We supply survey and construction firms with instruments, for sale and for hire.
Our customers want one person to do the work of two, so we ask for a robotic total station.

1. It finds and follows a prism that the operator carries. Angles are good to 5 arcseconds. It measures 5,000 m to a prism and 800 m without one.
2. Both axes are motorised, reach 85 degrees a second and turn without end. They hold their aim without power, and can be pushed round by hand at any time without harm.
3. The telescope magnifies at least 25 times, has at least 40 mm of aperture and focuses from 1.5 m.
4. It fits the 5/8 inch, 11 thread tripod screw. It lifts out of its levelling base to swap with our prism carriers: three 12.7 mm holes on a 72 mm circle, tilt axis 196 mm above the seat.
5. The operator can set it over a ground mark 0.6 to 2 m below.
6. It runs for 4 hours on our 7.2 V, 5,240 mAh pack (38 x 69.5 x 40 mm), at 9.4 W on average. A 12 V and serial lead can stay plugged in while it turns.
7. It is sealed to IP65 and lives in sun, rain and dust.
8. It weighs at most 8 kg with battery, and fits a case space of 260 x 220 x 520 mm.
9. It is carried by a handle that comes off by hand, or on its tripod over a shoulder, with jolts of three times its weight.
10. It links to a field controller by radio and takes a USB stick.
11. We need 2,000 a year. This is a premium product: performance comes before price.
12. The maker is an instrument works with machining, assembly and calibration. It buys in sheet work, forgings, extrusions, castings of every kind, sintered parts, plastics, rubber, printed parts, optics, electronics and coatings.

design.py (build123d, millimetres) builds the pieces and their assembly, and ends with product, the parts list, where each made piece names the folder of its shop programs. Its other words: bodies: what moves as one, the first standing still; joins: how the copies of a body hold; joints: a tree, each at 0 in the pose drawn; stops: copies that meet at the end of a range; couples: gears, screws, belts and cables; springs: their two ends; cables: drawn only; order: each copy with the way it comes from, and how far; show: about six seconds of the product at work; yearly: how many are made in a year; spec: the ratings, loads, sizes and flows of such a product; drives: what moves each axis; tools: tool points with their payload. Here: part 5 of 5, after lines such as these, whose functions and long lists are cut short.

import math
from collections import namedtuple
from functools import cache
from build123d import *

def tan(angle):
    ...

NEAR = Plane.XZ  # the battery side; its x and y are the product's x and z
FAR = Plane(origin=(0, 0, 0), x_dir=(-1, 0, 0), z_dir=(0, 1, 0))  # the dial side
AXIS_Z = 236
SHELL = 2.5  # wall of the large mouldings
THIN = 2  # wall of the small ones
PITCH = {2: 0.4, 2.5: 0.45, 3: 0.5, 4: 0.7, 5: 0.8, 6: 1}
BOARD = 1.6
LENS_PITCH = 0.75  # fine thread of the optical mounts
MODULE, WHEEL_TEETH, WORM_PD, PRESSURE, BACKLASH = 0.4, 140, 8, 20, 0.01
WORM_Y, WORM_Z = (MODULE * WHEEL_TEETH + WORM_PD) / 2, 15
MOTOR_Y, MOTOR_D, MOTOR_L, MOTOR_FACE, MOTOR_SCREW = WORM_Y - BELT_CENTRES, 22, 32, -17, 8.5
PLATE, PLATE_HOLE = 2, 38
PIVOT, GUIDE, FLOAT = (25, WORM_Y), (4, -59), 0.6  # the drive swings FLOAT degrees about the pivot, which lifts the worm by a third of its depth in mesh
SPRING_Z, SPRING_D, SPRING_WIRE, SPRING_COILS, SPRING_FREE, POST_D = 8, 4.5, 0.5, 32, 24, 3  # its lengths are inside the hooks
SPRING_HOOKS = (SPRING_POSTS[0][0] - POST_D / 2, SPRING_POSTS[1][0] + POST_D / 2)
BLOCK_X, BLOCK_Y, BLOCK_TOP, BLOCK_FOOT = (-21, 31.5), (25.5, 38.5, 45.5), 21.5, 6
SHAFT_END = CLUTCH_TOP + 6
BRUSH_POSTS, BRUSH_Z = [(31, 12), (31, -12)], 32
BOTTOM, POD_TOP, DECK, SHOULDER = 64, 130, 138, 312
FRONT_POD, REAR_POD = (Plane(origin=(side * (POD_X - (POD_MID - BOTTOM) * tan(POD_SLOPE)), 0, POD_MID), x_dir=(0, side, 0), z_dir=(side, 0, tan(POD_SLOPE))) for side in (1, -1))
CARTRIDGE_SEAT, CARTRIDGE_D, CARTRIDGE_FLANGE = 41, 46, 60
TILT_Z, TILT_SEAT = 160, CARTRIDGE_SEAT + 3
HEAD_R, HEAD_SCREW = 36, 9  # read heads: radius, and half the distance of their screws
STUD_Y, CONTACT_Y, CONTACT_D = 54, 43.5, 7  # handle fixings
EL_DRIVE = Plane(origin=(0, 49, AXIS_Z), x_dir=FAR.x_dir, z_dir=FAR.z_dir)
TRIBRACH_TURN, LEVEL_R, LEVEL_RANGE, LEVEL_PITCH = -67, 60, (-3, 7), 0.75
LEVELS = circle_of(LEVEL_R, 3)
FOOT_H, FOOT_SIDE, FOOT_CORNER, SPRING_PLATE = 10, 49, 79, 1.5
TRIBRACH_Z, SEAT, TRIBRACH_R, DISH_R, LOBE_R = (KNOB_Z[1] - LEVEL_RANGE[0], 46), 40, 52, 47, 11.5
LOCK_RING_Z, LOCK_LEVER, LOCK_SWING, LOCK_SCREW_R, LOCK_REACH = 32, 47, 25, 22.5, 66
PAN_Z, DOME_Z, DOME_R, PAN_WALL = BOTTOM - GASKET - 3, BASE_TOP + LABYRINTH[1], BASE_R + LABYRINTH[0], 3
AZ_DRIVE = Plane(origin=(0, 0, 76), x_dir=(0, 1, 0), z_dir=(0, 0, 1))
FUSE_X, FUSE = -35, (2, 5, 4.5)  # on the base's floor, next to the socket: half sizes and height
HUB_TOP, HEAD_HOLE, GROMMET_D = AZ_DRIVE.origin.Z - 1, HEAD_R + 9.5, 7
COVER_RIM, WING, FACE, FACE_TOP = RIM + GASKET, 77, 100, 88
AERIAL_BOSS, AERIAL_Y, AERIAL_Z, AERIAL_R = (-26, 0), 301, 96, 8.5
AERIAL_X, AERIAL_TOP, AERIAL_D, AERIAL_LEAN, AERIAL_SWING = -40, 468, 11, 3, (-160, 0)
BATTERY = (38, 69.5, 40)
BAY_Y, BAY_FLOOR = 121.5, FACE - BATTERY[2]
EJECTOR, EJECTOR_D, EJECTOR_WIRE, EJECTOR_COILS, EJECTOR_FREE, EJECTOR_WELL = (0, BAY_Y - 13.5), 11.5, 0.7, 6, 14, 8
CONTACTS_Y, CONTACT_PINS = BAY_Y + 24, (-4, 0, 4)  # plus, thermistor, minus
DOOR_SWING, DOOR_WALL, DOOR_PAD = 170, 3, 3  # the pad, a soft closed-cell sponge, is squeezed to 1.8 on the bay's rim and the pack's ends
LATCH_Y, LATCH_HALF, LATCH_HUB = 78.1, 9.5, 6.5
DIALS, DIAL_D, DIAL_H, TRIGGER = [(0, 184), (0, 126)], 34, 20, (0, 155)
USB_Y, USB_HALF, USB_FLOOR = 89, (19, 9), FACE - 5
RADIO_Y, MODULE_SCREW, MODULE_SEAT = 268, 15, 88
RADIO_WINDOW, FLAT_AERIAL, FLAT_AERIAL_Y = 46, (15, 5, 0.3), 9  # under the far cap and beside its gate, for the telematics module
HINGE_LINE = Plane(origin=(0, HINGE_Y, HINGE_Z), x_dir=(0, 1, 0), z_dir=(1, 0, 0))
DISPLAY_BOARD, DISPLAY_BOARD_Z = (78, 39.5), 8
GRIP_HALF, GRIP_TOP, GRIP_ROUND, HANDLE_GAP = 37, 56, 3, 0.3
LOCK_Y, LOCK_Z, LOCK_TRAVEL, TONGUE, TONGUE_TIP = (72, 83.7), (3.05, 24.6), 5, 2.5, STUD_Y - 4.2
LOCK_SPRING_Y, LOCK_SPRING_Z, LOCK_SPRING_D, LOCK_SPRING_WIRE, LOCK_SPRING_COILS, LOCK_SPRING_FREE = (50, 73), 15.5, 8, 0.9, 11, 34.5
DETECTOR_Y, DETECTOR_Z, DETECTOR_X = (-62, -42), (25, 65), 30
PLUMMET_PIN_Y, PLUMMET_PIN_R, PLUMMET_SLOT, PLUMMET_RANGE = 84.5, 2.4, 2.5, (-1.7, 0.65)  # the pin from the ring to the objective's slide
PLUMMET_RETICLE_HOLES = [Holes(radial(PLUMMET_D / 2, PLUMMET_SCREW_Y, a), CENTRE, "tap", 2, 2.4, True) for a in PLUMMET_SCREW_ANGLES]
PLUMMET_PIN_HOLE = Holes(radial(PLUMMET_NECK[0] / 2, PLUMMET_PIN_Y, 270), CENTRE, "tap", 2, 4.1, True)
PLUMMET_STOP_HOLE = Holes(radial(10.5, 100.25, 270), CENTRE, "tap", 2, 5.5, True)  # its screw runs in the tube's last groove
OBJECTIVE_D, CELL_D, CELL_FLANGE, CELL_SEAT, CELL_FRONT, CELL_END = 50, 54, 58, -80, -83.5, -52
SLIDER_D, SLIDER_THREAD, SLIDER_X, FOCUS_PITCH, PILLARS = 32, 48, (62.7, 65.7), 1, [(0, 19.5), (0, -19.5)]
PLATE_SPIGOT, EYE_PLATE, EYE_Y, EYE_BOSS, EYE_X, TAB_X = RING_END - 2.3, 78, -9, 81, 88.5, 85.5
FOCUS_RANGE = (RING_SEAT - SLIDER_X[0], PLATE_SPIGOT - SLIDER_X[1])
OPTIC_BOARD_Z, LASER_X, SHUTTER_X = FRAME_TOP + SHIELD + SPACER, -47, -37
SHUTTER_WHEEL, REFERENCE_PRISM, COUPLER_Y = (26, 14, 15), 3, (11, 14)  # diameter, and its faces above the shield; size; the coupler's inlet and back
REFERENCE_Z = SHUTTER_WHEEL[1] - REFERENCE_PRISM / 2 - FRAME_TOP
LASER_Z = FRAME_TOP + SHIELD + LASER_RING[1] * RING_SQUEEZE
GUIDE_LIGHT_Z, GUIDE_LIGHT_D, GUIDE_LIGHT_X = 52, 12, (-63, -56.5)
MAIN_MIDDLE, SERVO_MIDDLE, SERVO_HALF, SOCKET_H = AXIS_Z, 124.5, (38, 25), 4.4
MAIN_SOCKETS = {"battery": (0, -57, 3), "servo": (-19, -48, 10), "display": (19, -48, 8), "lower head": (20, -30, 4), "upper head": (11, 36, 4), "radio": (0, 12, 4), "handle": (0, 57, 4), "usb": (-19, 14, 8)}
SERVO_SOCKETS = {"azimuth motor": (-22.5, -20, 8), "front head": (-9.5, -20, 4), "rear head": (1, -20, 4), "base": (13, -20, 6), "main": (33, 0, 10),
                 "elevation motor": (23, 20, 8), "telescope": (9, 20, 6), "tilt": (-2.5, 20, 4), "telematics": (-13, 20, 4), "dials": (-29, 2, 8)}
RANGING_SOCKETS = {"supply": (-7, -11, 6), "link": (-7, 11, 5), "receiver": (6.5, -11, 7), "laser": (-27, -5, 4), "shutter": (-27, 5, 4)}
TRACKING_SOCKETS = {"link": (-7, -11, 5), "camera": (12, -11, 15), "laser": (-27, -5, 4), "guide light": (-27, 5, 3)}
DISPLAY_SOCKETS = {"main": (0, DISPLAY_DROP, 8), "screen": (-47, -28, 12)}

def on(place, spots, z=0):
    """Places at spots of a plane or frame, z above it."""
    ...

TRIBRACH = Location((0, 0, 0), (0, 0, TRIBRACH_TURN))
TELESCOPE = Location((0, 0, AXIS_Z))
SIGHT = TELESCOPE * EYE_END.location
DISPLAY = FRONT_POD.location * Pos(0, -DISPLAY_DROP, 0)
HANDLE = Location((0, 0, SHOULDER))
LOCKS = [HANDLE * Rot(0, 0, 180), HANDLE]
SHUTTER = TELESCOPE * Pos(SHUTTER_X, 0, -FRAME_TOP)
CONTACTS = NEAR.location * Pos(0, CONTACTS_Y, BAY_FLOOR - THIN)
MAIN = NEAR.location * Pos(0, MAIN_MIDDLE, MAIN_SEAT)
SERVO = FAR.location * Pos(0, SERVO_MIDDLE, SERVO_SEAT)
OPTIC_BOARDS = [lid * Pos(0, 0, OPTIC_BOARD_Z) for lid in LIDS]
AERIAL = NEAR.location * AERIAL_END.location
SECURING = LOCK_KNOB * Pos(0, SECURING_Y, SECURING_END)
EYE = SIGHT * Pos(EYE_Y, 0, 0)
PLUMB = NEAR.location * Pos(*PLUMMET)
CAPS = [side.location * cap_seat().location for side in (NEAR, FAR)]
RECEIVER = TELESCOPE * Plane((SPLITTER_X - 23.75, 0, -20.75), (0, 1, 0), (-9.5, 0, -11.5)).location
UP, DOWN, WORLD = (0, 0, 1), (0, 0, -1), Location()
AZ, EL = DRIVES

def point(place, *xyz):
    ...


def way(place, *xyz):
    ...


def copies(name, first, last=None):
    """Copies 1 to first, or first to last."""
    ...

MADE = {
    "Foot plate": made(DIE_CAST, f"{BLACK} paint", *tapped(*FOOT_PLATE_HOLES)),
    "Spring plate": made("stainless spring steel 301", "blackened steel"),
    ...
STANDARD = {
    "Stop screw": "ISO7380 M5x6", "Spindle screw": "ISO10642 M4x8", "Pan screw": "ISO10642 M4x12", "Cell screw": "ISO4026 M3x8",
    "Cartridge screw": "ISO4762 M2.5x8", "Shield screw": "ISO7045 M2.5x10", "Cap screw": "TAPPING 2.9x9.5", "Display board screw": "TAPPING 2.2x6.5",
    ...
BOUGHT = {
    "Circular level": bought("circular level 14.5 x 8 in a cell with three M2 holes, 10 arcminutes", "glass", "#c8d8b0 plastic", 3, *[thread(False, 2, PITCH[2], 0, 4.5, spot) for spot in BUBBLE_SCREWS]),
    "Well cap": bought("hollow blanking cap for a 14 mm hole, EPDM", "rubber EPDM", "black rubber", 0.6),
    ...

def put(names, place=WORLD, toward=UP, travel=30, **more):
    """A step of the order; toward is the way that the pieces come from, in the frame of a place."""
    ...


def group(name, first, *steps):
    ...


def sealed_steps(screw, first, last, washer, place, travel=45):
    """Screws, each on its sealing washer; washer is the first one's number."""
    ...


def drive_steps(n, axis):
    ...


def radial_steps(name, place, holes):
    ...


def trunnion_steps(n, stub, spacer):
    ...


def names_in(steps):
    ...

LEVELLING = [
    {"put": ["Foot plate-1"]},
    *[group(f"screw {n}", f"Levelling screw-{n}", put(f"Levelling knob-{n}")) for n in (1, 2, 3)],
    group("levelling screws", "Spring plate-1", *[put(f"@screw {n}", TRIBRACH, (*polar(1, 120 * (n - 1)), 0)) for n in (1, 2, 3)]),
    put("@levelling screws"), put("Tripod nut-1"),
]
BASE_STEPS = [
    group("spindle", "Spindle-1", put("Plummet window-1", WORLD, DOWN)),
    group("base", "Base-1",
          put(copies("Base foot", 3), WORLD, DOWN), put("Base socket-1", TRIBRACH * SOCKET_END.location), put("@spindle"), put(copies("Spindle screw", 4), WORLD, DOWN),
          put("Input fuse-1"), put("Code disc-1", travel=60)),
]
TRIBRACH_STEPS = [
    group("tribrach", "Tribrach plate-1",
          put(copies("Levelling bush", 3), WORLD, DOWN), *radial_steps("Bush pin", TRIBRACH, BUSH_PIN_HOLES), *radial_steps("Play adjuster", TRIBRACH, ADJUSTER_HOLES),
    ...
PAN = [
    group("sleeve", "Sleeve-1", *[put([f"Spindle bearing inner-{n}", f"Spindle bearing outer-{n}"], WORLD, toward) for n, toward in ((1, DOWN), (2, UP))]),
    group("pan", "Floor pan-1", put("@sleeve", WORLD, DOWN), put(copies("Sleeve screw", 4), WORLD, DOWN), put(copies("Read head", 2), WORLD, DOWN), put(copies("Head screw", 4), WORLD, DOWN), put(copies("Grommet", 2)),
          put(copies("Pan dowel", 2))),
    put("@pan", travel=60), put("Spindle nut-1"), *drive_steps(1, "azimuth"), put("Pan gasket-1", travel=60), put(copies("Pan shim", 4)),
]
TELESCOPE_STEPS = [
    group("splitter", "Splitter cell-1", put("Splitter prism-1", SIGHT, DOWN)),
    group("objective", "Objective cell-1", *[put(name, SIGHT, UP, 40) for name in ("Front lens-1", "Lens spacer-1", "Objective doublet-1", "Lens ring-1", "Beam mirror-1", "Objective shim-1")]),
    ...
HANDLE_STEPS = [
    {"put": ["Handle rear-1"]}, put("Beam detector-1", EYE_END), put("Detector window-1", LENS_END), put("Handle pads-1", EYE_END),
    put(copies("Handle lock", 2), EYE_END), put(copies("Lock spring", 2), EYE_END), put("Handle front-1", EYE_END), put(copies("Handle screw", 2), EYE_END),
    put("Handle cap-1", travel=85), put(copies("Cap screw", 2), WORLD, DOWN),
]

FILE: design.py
FORK_STEPS = [
    group("plummet slide", "Plummet slide-1", put("Plummet objective-1", NEAR, DOWN)),
    group("plummet cell", "Plummet cell-1", put("Plummet reticle-1", NEAR)),
    group("plummet", "Plummet tube-1", put("@plummet slide", NEAR, DOWN, 40), put("@plummet cell", NEAR), *radial_steps("Plummet centring screw", PLUMB, PLUMMET_RETICLE_HOLES),
          put("Plummet ring-1", NEAR), put("Plummet focus seal-1", NEAR), put("Plummet shim-1", NEAR, DOWN)),
    group("disc", "Disc hub-1", put("Code disc-2", NEAR, DOWN)),
    group("fork", "Body-1",
          put("Plummet prism-1", WORLD, DOWN, 70), put("@plummet", NEAR, UP, 40), put(copies("Handle stud", 2)), put(["Handle pins-1", "Handle key-1", *copies("Handle bumper", 4)]),
          put("@telescope", SIGHT, UP, 140),
          *trunnion_steps(1, "Encoder stub-1", "Bearing shim-1"), *trunnion_steps(2, "Drive stub-1", "Preload spring-1"),
          put(copies("Read head", 3, 4), NEAR), put(copies("Head screw", 5, 8), NEAR), put("@disc", NEAR), put("Ring nut-3", NEAR),
          *drive_steps(2, "elevation"), put("Tilt sensor-1", FAR), put(copies("Tilt screw", 2), FAR),
          put("Main board-1", NEAR), put(copies("Board screw", 4), NEAR), put("Servo board-1", FAR), put(copies("Board screw", 5, 8), FAR)),
    put("@fork", travel=60), put(copies("Pan screw", 4), WORLD, DOWN, 15),
]
COVERS = [
    group("door", "Battery door-1", put("Door pad-1", NEAR, DOWN)),
    group("battery cover", "Battery cover-1",
          put("Radio-1", NEAR, DOWN), put(copies("Module screw", 2), NEAR, DOWN), put(["Battery contacts-1", *copies("Spring contact", 3)], NEAR, DOWN), put("Vent membrane-1", NEAR, DOWN),
          put(["Aerial jack-1", "Aerial-1"], AERIAL), put(["Vent cap-1", "Axis cap-1", "Eject spring-1"], NEAR, UP, 50), put("Battery-1", NEAR, UP, 50), put("@door", NEAR), put("Hinge pin-1", NEAR, (1, 0, 0), 60),
          put("Door latch-1", NEAR), put("Latch ring-1", NEAR, DOWN), put("Pivot screw-6", NEAR, DOWN)),
    put("Battery cover gasket-1", NEAR), put("@battery cover", NEAR, UP, 40), *sealed_steps("Cover screw", 1, 6, 9, NEAR),
    group("plummet focus ring", "Plummet focus ring-1", put("Plummet sleeve-1", NEAR, DOWN)), put("@plummet focus ring", NEAR), *radial_steps("Plummet pin", PLUMB, [PLUMMET_PIN_HOLE]),
    group("plummet eyepiece", "Plummet eyepiece-1", put("Plummet lens-1", NEAR), put("Plummet eye seal-1", NEAR, DOWN)), put("@plummet eyepiece", NEAR), *radial_steps("Plummet stop", PLUMB, [PLUMMET_STOP_HOLE]),
    group("far cap", "Axis cap-2", put("Telematics aerial-1", FAR, DOWN)),
    group("dial cover", "Dial cover-1",
          put("Telematics module-1", FAR, DOWN), put(copies("Module screw", 3, 4), FAR, DOWN), put("USB sockets-1", FAR, DOWN),
          *[put([f"Dial encoder-{n}", f"Dial shaft-{n}"], FAR, DOWN) for n in (1, 2)], put(copies("Dial nut", 2), FAR), put(copies("Jog dial", 2), FAR),
          put("Trigger key-1", FAR), put("Trigger nut-1", FAR, DOWN), put("USB door-1", FAR), put("@far cap", FAR)),
    put("Dial cover gasket-1", FAR), put("@dial cover", FAR, UP, 40), *sealed_steps("Cover screw", 7, 12, 15, FAR),
    put("Pod gasket-2", REAR_POD), put("Rear cover-1", REAR_POD), *sealed_steps("Pod screw", 5, 8, 21, REAR_POD),
    put("Pod gasket-1", DISPLAY), put("Display tray-1", DISPLAY), put(copies("Pod screw", 4), DISPLAY),
    group("display", "Display bezel-1", *[put(name, DISPLAY, DOWN) for name in (["Keypad-1"], ["Touch screen-1"], ["Display board-1"], copies("Display board screw", 6))]),
    put("Display gasket-1", DISPLAY), put("@display", DISPLAY), put(copies("Bezel washer", 4), DISPLAY), put(copies("Bezel screw", 4), DISPLAY),
]
ORDER = [
    *HANDLE_STEPS, {"group": "instrument", "steps": LEVELLING + BASE_STEPS + TRIBRACH_STEPS + PAN + TELESCOPE_STEPS + FORK_STEPS + COVERS},
    put("@instrument", WORLD, DOWN, 12, aside={f"Handle lock-{n}": way(lock, 0, -LOCK_TRAVEL, 0) for n, lock in enumerate(LOCKS, 1)}),
]


def clutch(n):
    """What stays with an axis's shaft."""
    return [*[f"{name}-{n}" for name in ("Worm wheel", "Friction washer", "Slip washer", "Ring nut", "Slip ring")], *copies("Clutch disc", 2 * n - 1, 2 * n), *copies("Clutch spring", 2 * n - 1, 2 * n)]


def drive_bodies(n, axis):
    a, b = 2 * n - 1, 2 * n
    return {
        f"{axis} plate": [*[f"{name}-{n}" for name in ("Drive plate", "Worm block", "Worm ring", "Motor", "Belt")], f"Spring post-{a}",
                          *copies("Block screw", a, b), *copies("Worm bearing outer", a, b), *copies("Pivot bearing outer", a, b), *copies("Motor screw", a, b)],
        f"{axis} worm": [f"Worm-{n}", f"Worm pulley-{n}", f"Pulley screw-{a}", *copies("Worm bearing inner", a, b)],
        f"{axis} rotor": [f"Motor rotor-{n}", f"Motor pulley-{n}", f"Pulley screw-{b}"],
    }


SMALL_BODIES = {
    **{f"levelling screw {n}": [f"Levelling screw-{n}", f"Levelling knob-{n}", f"Stop screw-{n}"] for n in (1, 2, 3)},
    "lock ring": ["Lock ring-1", "Lock knob-1"],
    "securing screw": ["Securing screw-1"],
    **drive_bodies(1, "azimuth"), **drive_bodies(2, "elevation"),
    "focus ring": ["Focus ring-1", "Focus grip-1", *copies("Focus seal", 2)],
    "focus slider": ["Focus slider-1", "Focus lens-1"],
    **{f"jog dial {n}": [f"Jog dial-{n}", f"Dial shaft-{n}"] for n in (1, 2)},
    "eyepiece": ["Eyepiece-1", "Eye lens-1", "Eyepiece seal-1", "Eyecup-1"],
    "plummet focus ring": ["Plummet focus ring-1", "Plummet sleeve-1", "Plummet pin-1", "Plummet slide-1", "Plummet objective-1"],
    "plummet eyepiece": ["Plummet eyepiece-1", "Plummet lens-1", "Plummet eye seal-1", "Plummet stop-1"],
    "shutter wheel": ["Shutter wheel-1", "Reference prism-1"],
    "aerial": ["Aerial-1"],
    "battery door": ["Battery door-1", "Door pad-1", "Hinge pin-1"],
    "battery": ["Battery-1"],
    "door latch": ["Door latch-1", "Pivot screw-6", "Latch ring-1"],
    **{f"handle lock {n}": [f"Handle lock-{n}"] for n in (1, 2)},
}


def others(names, *bodies):
    taken = {name for body in (*SMALL_BODIES.values(), *bodies) for name in body}
    return [name for name in names if name not in taken]


FOOT_BODY = others(names_in(LEVELLING))
TRIBRACH_BODY = others(names_in(TRIBRACH_STEPS))
HANDLE_BODY = others(names_in(HANDLE_STEPS))
BASE_BODY = others(names_in(BASE_STEPS)) + clutch(1) + [*copies("Spindle bearing inner", 2), "Spindle nut-1"]
TELESCOPE_BODY = others(names_in(TELESCOPE_STEPS)) + clutch(2) + ["Encoder stub-1", "Drive stub-1", *copies("Stub screw", 8), *copies("Axle bearing inner", 2), "Disc hub-1", "Code disc-2", "Ring nut-3"]


def joint(name, kind, on_body, moves, place, axis=UP, **more):
    return {"name": name, "type": kind, "on": on_body, "moves": moves, "at": point(place, 0, 0, 0), "axis": way(place, *axis), **more}


def drive_joints(drive, axis):
    return [
        joint(f"{axis} float", "hinge", "body", f"{axis} plate", drive * Pos(*PIVOT, (PLATE + BLOCK_TOP) / 2), range=[-FLOAT, 0]),
        joint(f"{axis} worm", "hinge", f"{axis} plate", f"{axis} worm", drive * Pos(0, WORM_Y, WORM_Z), (1, 0, 0)),
        joint(f"{axis} rotor", "hinge", f"{axis} plate", f"{axis} rotor", drive * Pos(0, MOTOR_Y, WORM_Z), (1, 0, 0)),
    ]


def cable(d, *corners_, body="body", first=None, place=WORLD):
    """A harness through its corners, each bent to a little over three diameters."""
    spots = [Vector(point(place, *corner)) for corner in corners_]
    ways = [(b - a).normalized() for a, b in zip(spots, spots[1:])]
    stations = [(spots[0], ways[0])]
    for spot, before, after in zip(spots[1:], ways, ways[1:]):
        reach = 3.1 * d * tan(before.get_angle(after) / 2)
        stations += [(spot - before * reach, before), (spot + after * reach, after)]
    stations.append((spots[-1], ways[-1]))
    return {"d": d, "finish": "#4a4a4e plastic", "through": [[first if first and not k else body, point(WORLD, *at), point(WORLD, *heading)] for k, (at, heading) in enumerate(stations)]}


def twin(d, apart, *corners_, **more):
    """Supply and return side by side."""
    return [cable(d, *[Vector(corner) + Vector(apart) * side for corner in corners_], **more) for side in (0.5, -0.5)]


def plug(board, sockets, name, rise, pole=0):
    """The last two corners of a lead: over its socket, and in it."""
    x, y, _ = sockets[name]
    return [point(board, x, y + pole, BOARD + z) for z in (rise, SOCKET_H)]


def to_main(name, rise=12):
    return plug(MAIN, MAIN_SOCKETS, name, rise)


def to_servo(name, rise=12, pole=0):
    return plug(SERVO, SERVO_SOCKETS, name, rise, pole)


def to_optics(n, name, rise=12):
    return plug(TELESCOPE.inverse() * OPTIC_BOARDS[n], (TRACKING_SOCKETS, RANGING_SOCKETS)[n], name, rise)


def optic_cable(d, *corners_):
    return cable(d, *corners_, body="telescope", place=TELESCOPE)


# Electrics
# Rail BAT: battery pack, 7.2 V, 1.3 A on average, and the axes' ramps keep it to 2.5 A, through the 3 A fuse and the power switch on the main board.
# A 12 V supply at the base socket takes over through a diode; the resettable fuse at the socket guards its lead and the slip ring, a two-way suppressor and two zeners the switches.
# With that supply's clips reversed the diode blocks, the suppressor stands off 15 V, and only the gate's resistors carry current.
# Rail 3V3: a step-down converter on the main board, 1.5 A, for its processor, the display, radio, detector and elevation heads.
# Rail 5V: a second converter there, 0.5 A, through a resettable fuse to the USB A socket. The mini-B socket has a data pair of its own.
# The servo board and the ranging board each make their own 3.3 V from BAT; the ranging board also feeds the tracking board.
# Azimuth and elevation motor: the two bridges of the DRV8848 on the servo board, limited to 1.5 A each; one eight-core lead takes each motor, on two cores a pole, and its encoder.
# Read heads: four-core leads, azimuth to the servo board, elevation to the main board. Tilt sensor, dials, trigger key and telematics: servo board.
# Telescope: BAT and a serial pair through the elevation slip ring; lasers, shutter, receiver, camera and guide light plug into its two boards.
# The receiver's lead has seven cores: 3.3 V, three grounds, the echo, its gain, and the mixer's oscillator.
# Ranging: a synthesiser on a 0.5 ppm oscillator modulates the laser and feeds the receiver's mixer; the shutter switches between the target and the reference fibre.
# No brakes, as the worms lock; no stop button: the power key opens the power switch, and the bridges sleep when the controller's watchdog resets it.
OVER_BOARDS = OPTIC_BOARD_Z + BOARD + 12
CABLES = [
    cable(1.8, point(AZ, MOTOR_FACE + MOTOR_L + 9, MOTOR_Y, WORM_Z), (-MOTOR_Y, 28, 91), (-MOTOR_Y, 41, 103), (22.5, 52, 91), (22.5, 79, 91), *to_servo("azimuth motor", 13.4), first="azimuth plate"),
    cable(1.8, point(EL, MOTOR_FACE + MOTOR_L + 9, MOTOR_Y, WORM_Z), point(EL, 31, MOTOR_Y, WORM_Z), point(EL, 31, MOTOR_Y, 30), *to_servo("elevation motor", 13.4), first="elevation plate"),
    *[cable(1.2, (side * (HEAD_R + 5), 0, 60), (side * HEAD_HOLE, 0, 60), (side * HEAD_HOLE, 0, 71.5), (side * 49, 29, 71.5), (side * 49, 29, 93), (side * 49, 46, 93), (x, 46, 86), (x, 77.6, 86), *to_servo(name))
      for side, x, name in ((1, 9.5, "front head"), (-1, -1, "rear head"))],
    cable(1.6, point(AZ, 30, 4, BRUSH_Z + 5), (-4, 30, 120), (-9, 50, 120), (-9, 50, 93), (-9, 77.6, 93), *to_servo("base")),
    cable(1.2, (-45.5, 0, 53.1), (-38.9, 0, 46.5), (FUSE_X - FUSE[0], 0, 46.5), body="base", place=TRIBRACH),
    cable(1.2, (FUSE_X + FUSE[0], 0, 46.5), (-3.6, 0, 46.5), (-3.6, 0, 60), (-4.4, 0, 80), (-4.4, 0, AZ_DRIVE.origin.Z + SHAFT_END - 4), body="base", place=TRIBRACH),
    *twin(1.6, (1.8, 0, 0), *to_servo("main", 13.4)[::-1], (-22.5, 79, 91.5), (-22.5, 50, 91.5), (-22.5, 50, 122), (-22.5, -47, 122), (-22.5, -47, 164.5), (-19, -84, 164.5), *to_main("servo", 12.4)),
    *twin(1.6, (1.2, 1.2, 0), point(DISPLAY, *DISPLAY_SOCKETS["main"][:2], DISPLAY_BOARD_Z - SOCKET_H), point(FRONT_POD, 0, 0, -12), (61.7, -45, 93), (24, -45, 93), (24, -45, 164.5), (19, -84, 164.5), *to_main("display", 12.4)),
    cable(0.3, (-47, -31, 12), (-47, -40, 12), (-47, -40, 5.5), (*DISPLAY_SOCKETS["screen"][:2], 5.5), place=DISPLAY),
    *[cable(1.4, point(CONTACTS, x, 0, THIN - 7), (x, -47, CONTACTS_Y), (x, -47, 164.5), (x / 2, -85.6, 164.5), *[(x / 2, y, z) for _, y, z in to_main("battery", 14)]) for x in CONTACT_PINS],
    cable(1.2, (6, -49, AXIS_Z - HEAD_R), (35, -49, AXIS_Z - HEAD_R), (35, -81.6, AXIS_Z - HEAD_R), *to_main("lower head", 10)),
    cable(1.2, (6, -49, AXIS_Z + HEAD_R), (26, -49, AXIS_Z + HEAD_R), (26, -81.6, AXIS_Z + HEAD_R), *to_main("upper head", 10)),
    *twin(1.2, (1, 1, 0), (-9, -86, RADIO_Y - 10), (-9, -86, 202), (0, -86, 202), *to_main("radio", 14.4)),  # the leads of both covers hang in loops, to be plugged with the cover off
    cable(1.2, (-8, -85.6, RADIO_Y + 10), (-8, -85.6, AERIAL_Y), (-8, -AERIAL_Z, AERIAL_Y), point(AERIAL, 0, 0, -6)),
    *twin(1.2, (1.3, 0, 0), (0, -CONTACT_Y, SHOULDER - 7), (0, -CONTACT_Y, 297.5), (0, -64.5, 297.5), (0, -64.5, 305.5), (0, -80.6, 305.5), *to_main("handle", 9)),
    *twin(1.2, (0.9, 0.9, 0), (0, -CONTACT_Y, HANDLE_GAP + SHELL), (0, -CONTACT_Y, 45), (0, -52, 45), (8 + THIN - DETECTOR_X, -52, 45), body="handle", place=HANDLE),
    cable(1.6, point(EL, 30, 0, BRUSH_Z + 5), point(EL, 30, 0, BRUSH_Z + 10.5), *to_servo("telescope", 18)),
    cable(1.2, (1, CARTRIDGE_SEAT + 19, TILT_Z - 3), (1, 77.6, TILT_Z - 3), *to_servo("tilt")),
    *twin(1.2, (1.3, 0, 0), (8, 86, RADIO_Y - 10), (8, 86, 240), *to_servo("telematics", 16)),
    cable(1.2, (-5, 86, RADIO_Y - 10), (-5, 86, AXIS_Z + FLAT_AERIAL_Y), point(CAPS[1], 5, FLAT_AERIAL_Y, -FLAT_AERIAL[2])),
    cable(1.2, (6, 93, DIALS[0][1]), (26, 93, DIALS[0][1]), *to_servo("dials", 16, 3.5)),
    cable(1.2, (6, 88, TRIGGER[1]), (14, 88, TRIGGER[1]), (14, 88, 200), (23, 88, 200), *to_servo("dials", 21)),
    cable(1.2, (6, 93, DIALS[1][1]), (14, 93, DIALS[1][1]), (14, 93, 105), (29, 92.6, 105), *to_servo("dials", 27, -3.5)),
    cable(1.6, (-USB_HALF[0] + 1, 88, USB_Y), (-30, 88, USB_Y), (-30, 75, USB_Y), (-15, 75, 84), (-15, 50, 84), (-15, 50, 122), (-15, -47, 122), (-15, -47, 164.5), (-14, -88, 164.5), *to_main("usb", 16.4)),
    optic_cable(1.6, (-4.3, EL_DRIVE.origin.Y + SHAFT_END - 4, 0), (-4.3, 21, 0), (-9, 21.5, -OVER_BOARDS), *to_optics(1, "supply")),
    optic_cable(1.6, *to_optics(1, "link")[::-1], (-7, -21.5, -OVER_BOARDS), (-7, -21.5, OVER_BOARDS), *to_optics(0, "link")),
    optic_cable(1.2, (3, -8, 18), (3, -19, 18), (7, -19, OVER_BOARDS), *to_optics(0, "camera")),
    optic_cable(1.6, *[point(TELESCOPE.inverse() * RECEIVER, y, 0, 5) for y in (5, 12)], (7, 19, -24.6), (7, 19, -OVER_BOARDS), *to_optics(1, "receiver")),
    *[optic_cable(1.2, (LASER_X, 0, side * (LASER_Z + 8)), (LASER_X, 0, side * (OVER_BOARDS - 2)), *to_optics(n, "laser", 10)) for n, side in enumerate((1, -1))],
    optic_cable(1.2, (GUIDE_LIGHT_X[1], 3, OVER_BOARDS + 2), *to_optics(0, "guide light", 14)),
    optic_cable(1.2, (SHUTTER_X, -5, -31), (SHUTTER_X, -15, -31), (SHUTTER_X, -15, -OVER_BOARDS), *to_optics(1, "shutter")),
    optic_cable(0.9, (LASER_X, -COUPLER_Y[1], REFERENCE_Z), (LASER_X, -17.5, REFERENCE_Z), *[point(TELESCOPE.inverse() * RECEIVER, y, 0, 3) for y in (-17.5, -5)]),  # the reference fibre
]

UNSECURED = {"securing screw": 5 * 360}
product = {
    "name": "Robotic total station",
    "yearly": 2000,
    "pieces": {**{name: {"folder": name.lower().replace(" ", "_"), **piece} for name, piece in MADE.items()}, **{name: {"bought": size} for name, size in STANDARD.items()}, **BOUGHT},
    "bodies": {"foot plate": FOOT_BODY, "tribrach": TRIBRACH_BODY, "base": BASE_BODY, "body": others(names_in(ORDER), FOOT_BODY, TRIBRACH_BODY, BASE_BODY, TELESCOPE_BODY, HANDLE_BODY),
               "telescope": TELESCOPE_BODY, "handle": HANDLE_BODY, **SMALL_BODIES},
    "joins": [
        *[[f"Levelling knob-{n}", f"Levelling screw-{n}", "press"] for n in (1, 2, 3)],
        *[[f"Worm bearing inner-{n}", f"Worm-{(n + 1) // 2}", "press"] for n in (1, 2, 3, 4)],
        *[[f"{a}-{n}", f"{b}-{n}", "press"] for a, b in (("Lip seal", "Bearing cartridge"), ("Jog dial", "Dial shaft")) for n in (1, 2)],
        *[[name, "Floor pan-1", "press"] for name in copies("Pan dowel", 2) + copies("Grommet", 2)],
        *[[f"{a}-1", f"{b}-1", "press"] for a, b in (("Handle key", "Body"), ("Axle bearing inner", "Encoder stub"), ("Focus grip", "Focus ring"),
                                                     ("Plummet sleeve", "Plummet focus ring"), ("Hinge pin", "Battery door"), ("USB door", "Dial cover"))],
        *[[f"Spring post-{n}", seat, "press"] for n, seat in enumerate(("Drive plate-1", "Floor pan-1", "Drive plate-2", "Body-1"), 1)],
        ["Axle bearing inner-2", "Drive stub-1", "press"],
        ["Eject spring-1", "Battery cover-1", "press"],
        *[[f"Spindle bearing {ring}-{n}", seat, "press"] for ring, seat in (("inner", "Spindle-1"), ("outer", "Sleeve-1")) for n in (1, 2)],
        *[[name, "Tribrach plate-1", "press"] for name in copies("Well cap", 3) + copies("Bush pin", 3)],
        *[[f"{a}-1", f"{b}-1", "glue"] for a, b in (
            ("Lock knob", "Lock ring"), ("Input fuse", "Base"), ("Clutch disc", "Spindle"), ("Code disc", "Base"), ("Slip ring", "Spindle"), ("Beam mirror", "Objective doublet"), ("Reference prism", "Shutter wheel"),
            ("Splitter cell", "Optical frame"), ("Splitter prism", "Splitter cell"), ("Image sensor", "Splitter prism"), ("Ranging receiver", "Splitter prism"), ("Focus lens", "Focus slider"), ("Erecting prism", "Reticle cell"),
            ("Reticle", "Reticle cell"), ("Eye lens", "Eyepiece"), ("Eyecup", "Eyepiece"), ("Guide light", "Shield"), ("Light window", "Upper lid"), ("Plummet prism", "Body"),
            ("Plummet objective", "Plummet slide"), ("Plummet reticle", "Plummet cell"), ("Display gasket", "Display tray"), ("Display gasket", "Display bezel"), ("Plummet lens", "Plummet eyepiece"), ("Plummet window", "Spindle"),
            ("Objective cell", "Optical frame"), ("Front lens", "Objective cell"), ("Vent membrane", "Battery cover"),
            ("Axis cap", "Battery cover"), ("Vent cap", "Battery cover"), ("Battery contacts", "Battery cover"), ("Door pad", "Battery door"), ("USB sockets", "Dial cover"), ("Touch screen", "Display bezel"),
            ("Handle pins", "Body"), ("Handle pads", "Handle rear"), ("Detector window", "Handle rear"), ("Beam detector", "Handle rear"))],
        *[[a, b, "glue"] for a, b in (("Code disc-2", "Disc hub-1"), ("Slip ring-2", "Drive stub-1"), ("Reference coupler-1", "Shield-2"), ("Beam shutter-1", "Shield-2"), ("Axis cap-2", "Dial cover-1"),
                                      ("Pod gasket-1", "Body-1"), ("Pod gasket-2", "Body-1"), ("Clutch disc-3", "Drive stub-1"), ("Telematics aerial-1", "Axis cap-2"))],
        *[[name, seat, "glue"] for names, seat in ((copies("Handle bumper", 4), "Body-1"), (copies("Pillar", 2), "Optical frame-1")) for name in names],
        # The outer rings of a drive's pivot are pressed apart while their retaining compound sets, which leaves no play
        *[[f"Pivot bearing outer-{n}", f"Worm block-{(n + 1) // 2}", "glue"] for n in (1, 2, 3, 4)],
        *[[f"Axle bearing outer-{n}", f"Bearing cartridge-{n}", "glue"] for n in (1, 2)],
        *[[a, b, "glue"] for a, b in (("Ring nut-1", "Spindle-1"), ("Ring nut-2", "Drive stub-1"), ("Ring nut-3", "Encoder stub-1"), ("Lens ring-1", "Objective cell-1"),
                                      ("Tripod nut-1", "Foot plate-1"), ("Pivot screw-6", "Door latch-1"), ("Spindle nut-1", "Spindle-1"), ("Reticle cell-1", "Eye plate-1"),
                                      ("Worm ring-1", "Worm block-1"), ("Worm ring-2", "Worm block-2"))],
        # The flanges of stubs, cartridges and spindle, the countersunk heads and the threads of feet and studs take a sealant, which is no join
    ],
    "joints": [
        joint("level", "slide", "foot plate", "tribrach", Pos(0, 0, SEAT), range=list(LEVEL_RANGE)),
        *[joint(f"levelling screw {n}", "hinge", "foot plate", f"levelling screw {n}", place) for n, place in enumerate(on(TRIBRACH, LEVELS, FOOT_H), 1)],
        joint("securing screw", "screw", "lock ring", "securing screw", SECURING * Pos(0, 0, -4), pitch=PITCH[3], range=[0, 26 * 360], comes_out=True),
        joint("tribrach lock", "hinge", "tribrach", "lock ring", Pos(0, 0, LOCK_RING_Z), range=[0, LOCK_SWING], after=UNSECURED, holds_by=["Wave washer-1", "Lock ring-1"]),
        joint("lift out", "slide", "tribrach", "base", Pos(0, 0, SEAT), range=[0, 20], comes_out=True, after={**UNSECURED, "tribrach lock": LOCK_SWING}, holds_by="hand"),
        joint("azimuth", "hinge", "base", "body", Pos(0, 0, DOME_Z)),
        joint("elevation", "hinge", "body", "telescope", TELESCOPE, (0, 1, 0)),
        *drive_joints(AZ, "azimuth"), *drive_joints(EL, "elevation"),
        joint("focus", "slide", "telescope", "focus slider", SIGHT * Pos(0, 0, SLIDER_X[0]), range=[round(v, 2) for v in FOCUS_RANGE]),
        joint("focus ring", "hinge", "telescope", "focus ring", SIGHT * Pos(0, 0, SLIDER_X[0])),

        joint("dioptre", "screw", "telescope", "eyepiece", EYE * Pos(0, 0, EYE_X - 4), pitch=LENS_PITCH, range=[-360, 360], holds_by=["Eyepiece seal-1", "Reticle cell-1"]),
        joint("plummet focus", "slide", "body", "plummet focus ring", PLUMB * Pos(0, 0, PLUMMET_PIN_Y), range=list(PLUMMET_RANGE), holds_by=["Plummet focus seal-1", "Plummet focus ring-1"]),
        joint("plummet dioptre", "screw", "body", "plummet eyepiece", PLUMB * Pos(0, 0, 97), pitch=LENS_PITCH, range=[-360, 360], holds_by=["Plummet eye seal-1", "Plummet focus ring-1"]),
        joint("shutter", "hinge", "telescope", "shutter wheel", SHUTTER * Pos(0, 0, 6)),
        *[joint(f"jog dial {n}", "hinge", "body", f"jog dial {n}", place) for n, place in enumerate(on(FAR, DIALS, FACE), 1)],
        joint("aerial", "hinge", "body", "aerial", AERIAL, range=list(AERIAL_SWING), holds_by=["Aerial jack-1", "Aerial-1"]),
        joint("door latch", "hinge", "body", "door latch", NEAR.location * Pos(0, LATCH_Y, FACE), holds_by=["Latch ring-1", "Battery cover-1"]),
        joint("battery door", "hinge", "body", "battery door", NEAR.location * HINGE_LINE.location, DOWN, range=[0, DOOR_SWING], after={"door latch": 180}, holds_by="hand"),
        joint("battery", "slide", "body", "battery", NEAR.location * Pos(0, BAY_Y, FACE), range=[0, BATTERY[2] + 5], comes_out=True, after={"door latch": 180, "battery door": DOOR_SWING}),
        *[joint(f"handle lock {n}", "slide", "handle", f"handle lock {n}", lock * Pos(0, LOCK_Y[0], LOCK_SPRING_Z), (0, -1, 0), range=[0, LOCK_TRAVEL]) for n, lock in enumerate(LOCKS, 1)],
        joint("handle", "slide", "body", "handle", HANDLE, range=[0, 12], comes_out=True, after={f"handle lock {n}": LOCK_TRAVEL for n in (1, 2)}, holds_by="hand"),
    ],
    "stops": [
        {"joint": "level", "at": LEVEL_RANGE[0], "between": ["Levelling bush-1", "Levelling screw-1"]},
        {"joint": "level", "at": LEVEL_RANGE[1], "between": ["Levelling bush-1", "Stop screw-1"]},
        *[{"joint": "tribrach lock", "at": end, "between": ["Lock ring-1", stop]} for end, stop in ((0, "Base foot-1"), (LOCK_SWING, "Pivot screw-3"))],
        *[{"joint": name, "at": end, "between": pair} for name, pair in (("dioptre", ["Eyepiece-1", "Eyepiece stop-1"]), ("plummet dioptre", ["Plummet stop-1", "Plummet tube-1"])) for end in (-360, 360)],
        *[{"joint": "plummet focus", "at": end, "between": ["Plummet pin-1", "Plummet tube-1"]} for end in PLUMMET_RANGE],
        *[{"joint": "focus", "at": round(end, 2), "between": ["Focus slider-1", stop]} for end, stop in zip(FOCUS_RANGE, ("Optical frame-1", "Eye plate-1"))],
        *[{"joint": f"handle lock {n}", "at": LOCK_TRAVEL, "between": [f"Handle lock-{n}", "Handle rear-1"]} for n in (1, 2)],
    ],
    "couples": [
        *[{"follows": f"levelling screw {n}", "drive": "level", "ratio": -360 / LEVEL_PITCH, "between": [f"Levelling screw-{n}", f"Levelling bush-{n}"]} for n in (1, 2, 3)],
        {"follows": "focus", "drive": "focus ring", "ratio": -FOCUS_PITCH / 360, "between": ["Focus slider-1", "Focus ring-1"]},
        *[{"follows": f"{axis} worm", "drive": axis, "ratio": side * WHEEL_TEETH, "between": [f"Worm-{n}", f"Worm wheel-{n}"]} for n, axis, side in ((1, "azimuth", -1), (2, "elevation", 1))],
        *[{"follows": f"{axis} rotor", "drive": f"{axis} worm", "between": [f"Motor pulley-{n}", f"Worm pulley-{n}"], "belt": f"Belt-{n}"} for n, axis in ((1, "azimuth"), (2, "elevation"))],
    ],
    "springs": [
        *[{"copy": f"Mesh spring-{n}", "from": [f"{axis} plate", point(drive, SPRING_HOOKS[0], GUIDE[1], SPRING_Z)], "to": ["body", point(drive, SPRING_HOOKS[1], GUIDE[1], SPRING_Z)]}
          for n, axis, drive in ((1, "azimuth", AZ), (2, "elevation", EL))],
        *[{"copy": f"Lock spring-{n}", "from": ["handle", point(lock, 0, LOCK_SPRING_Y[0], LOCK_SPRING_Z)], "to": [f"handle lock {n}", point(lock, 0, LOCK_SPRING_Y[1], LOCK_SPRING_Z)]} for n, lock in enumerate(LOCKS, 1)],
        {"copy": "Eject spring-1", "from": ["body", point(NEAR, *EJECTOR, BAY_FLOOR - EJECTOR_WELL)], "to": ["battery", point(NEAR, *EJECTOR, BAY_FLOOR)]},
    ],
    "cables": CABLES,
    "order": ORDER,
    # At the bridge's 1.5 A a motor gives 11 mNm. Through 420 to 1, with the worm run in molybdenum disulphide grease and a starting friction of 0.15,
    # 0.4 N m takes 8 from rest and 0.8 takes 9; the clutch slips at 0.85.
    "drives": [{"joint": axis, "by": [f"Motor-{n}", f"Motor rotor-{n}"], "rated": 0.4, "peak": 0.8, "speed": 85, "brake": False} for n, axis in ((1, "azimuth"), (2, "elevation"))]
              + [{"joint": "shutter", "by": ["Beam shutter-1", "Shutter wheel-1"], "rated": 0.0005, "peak": 0.001, "speed": 720, "brake": False}],
    "tools": [{"on": "Objective cell-1", "at": [CELL_FRONT, 0, AXIS_Z], "payload_kg": 0}],
    "show": [
        {"move": {"azimuth": 70, "elevation": 25}, "seconds": 1.2},
        {"move": {"azimuth": 45, "elevation": -10}, "seconds": 1},
        {"light": True, "seconds": 0.3},
        {"move": {"shutter": 180}, "seconds": 0.3},
        {"move": {"azimuth": 225, "elevation": 190}, "seconds": 2.6},
        {"move": {"azimuth": 210, "elevation": 180}, "seconds": 0.8},
    ],
    "spec": {"size": [197, 230, AERIAL_TOP], "grams": 7000, "volts": 7.2, "watts": 9.4, "run_hours": 4, "ip": 65, "mates": [["Tripod nut-1", "5/8-11"]]},
}
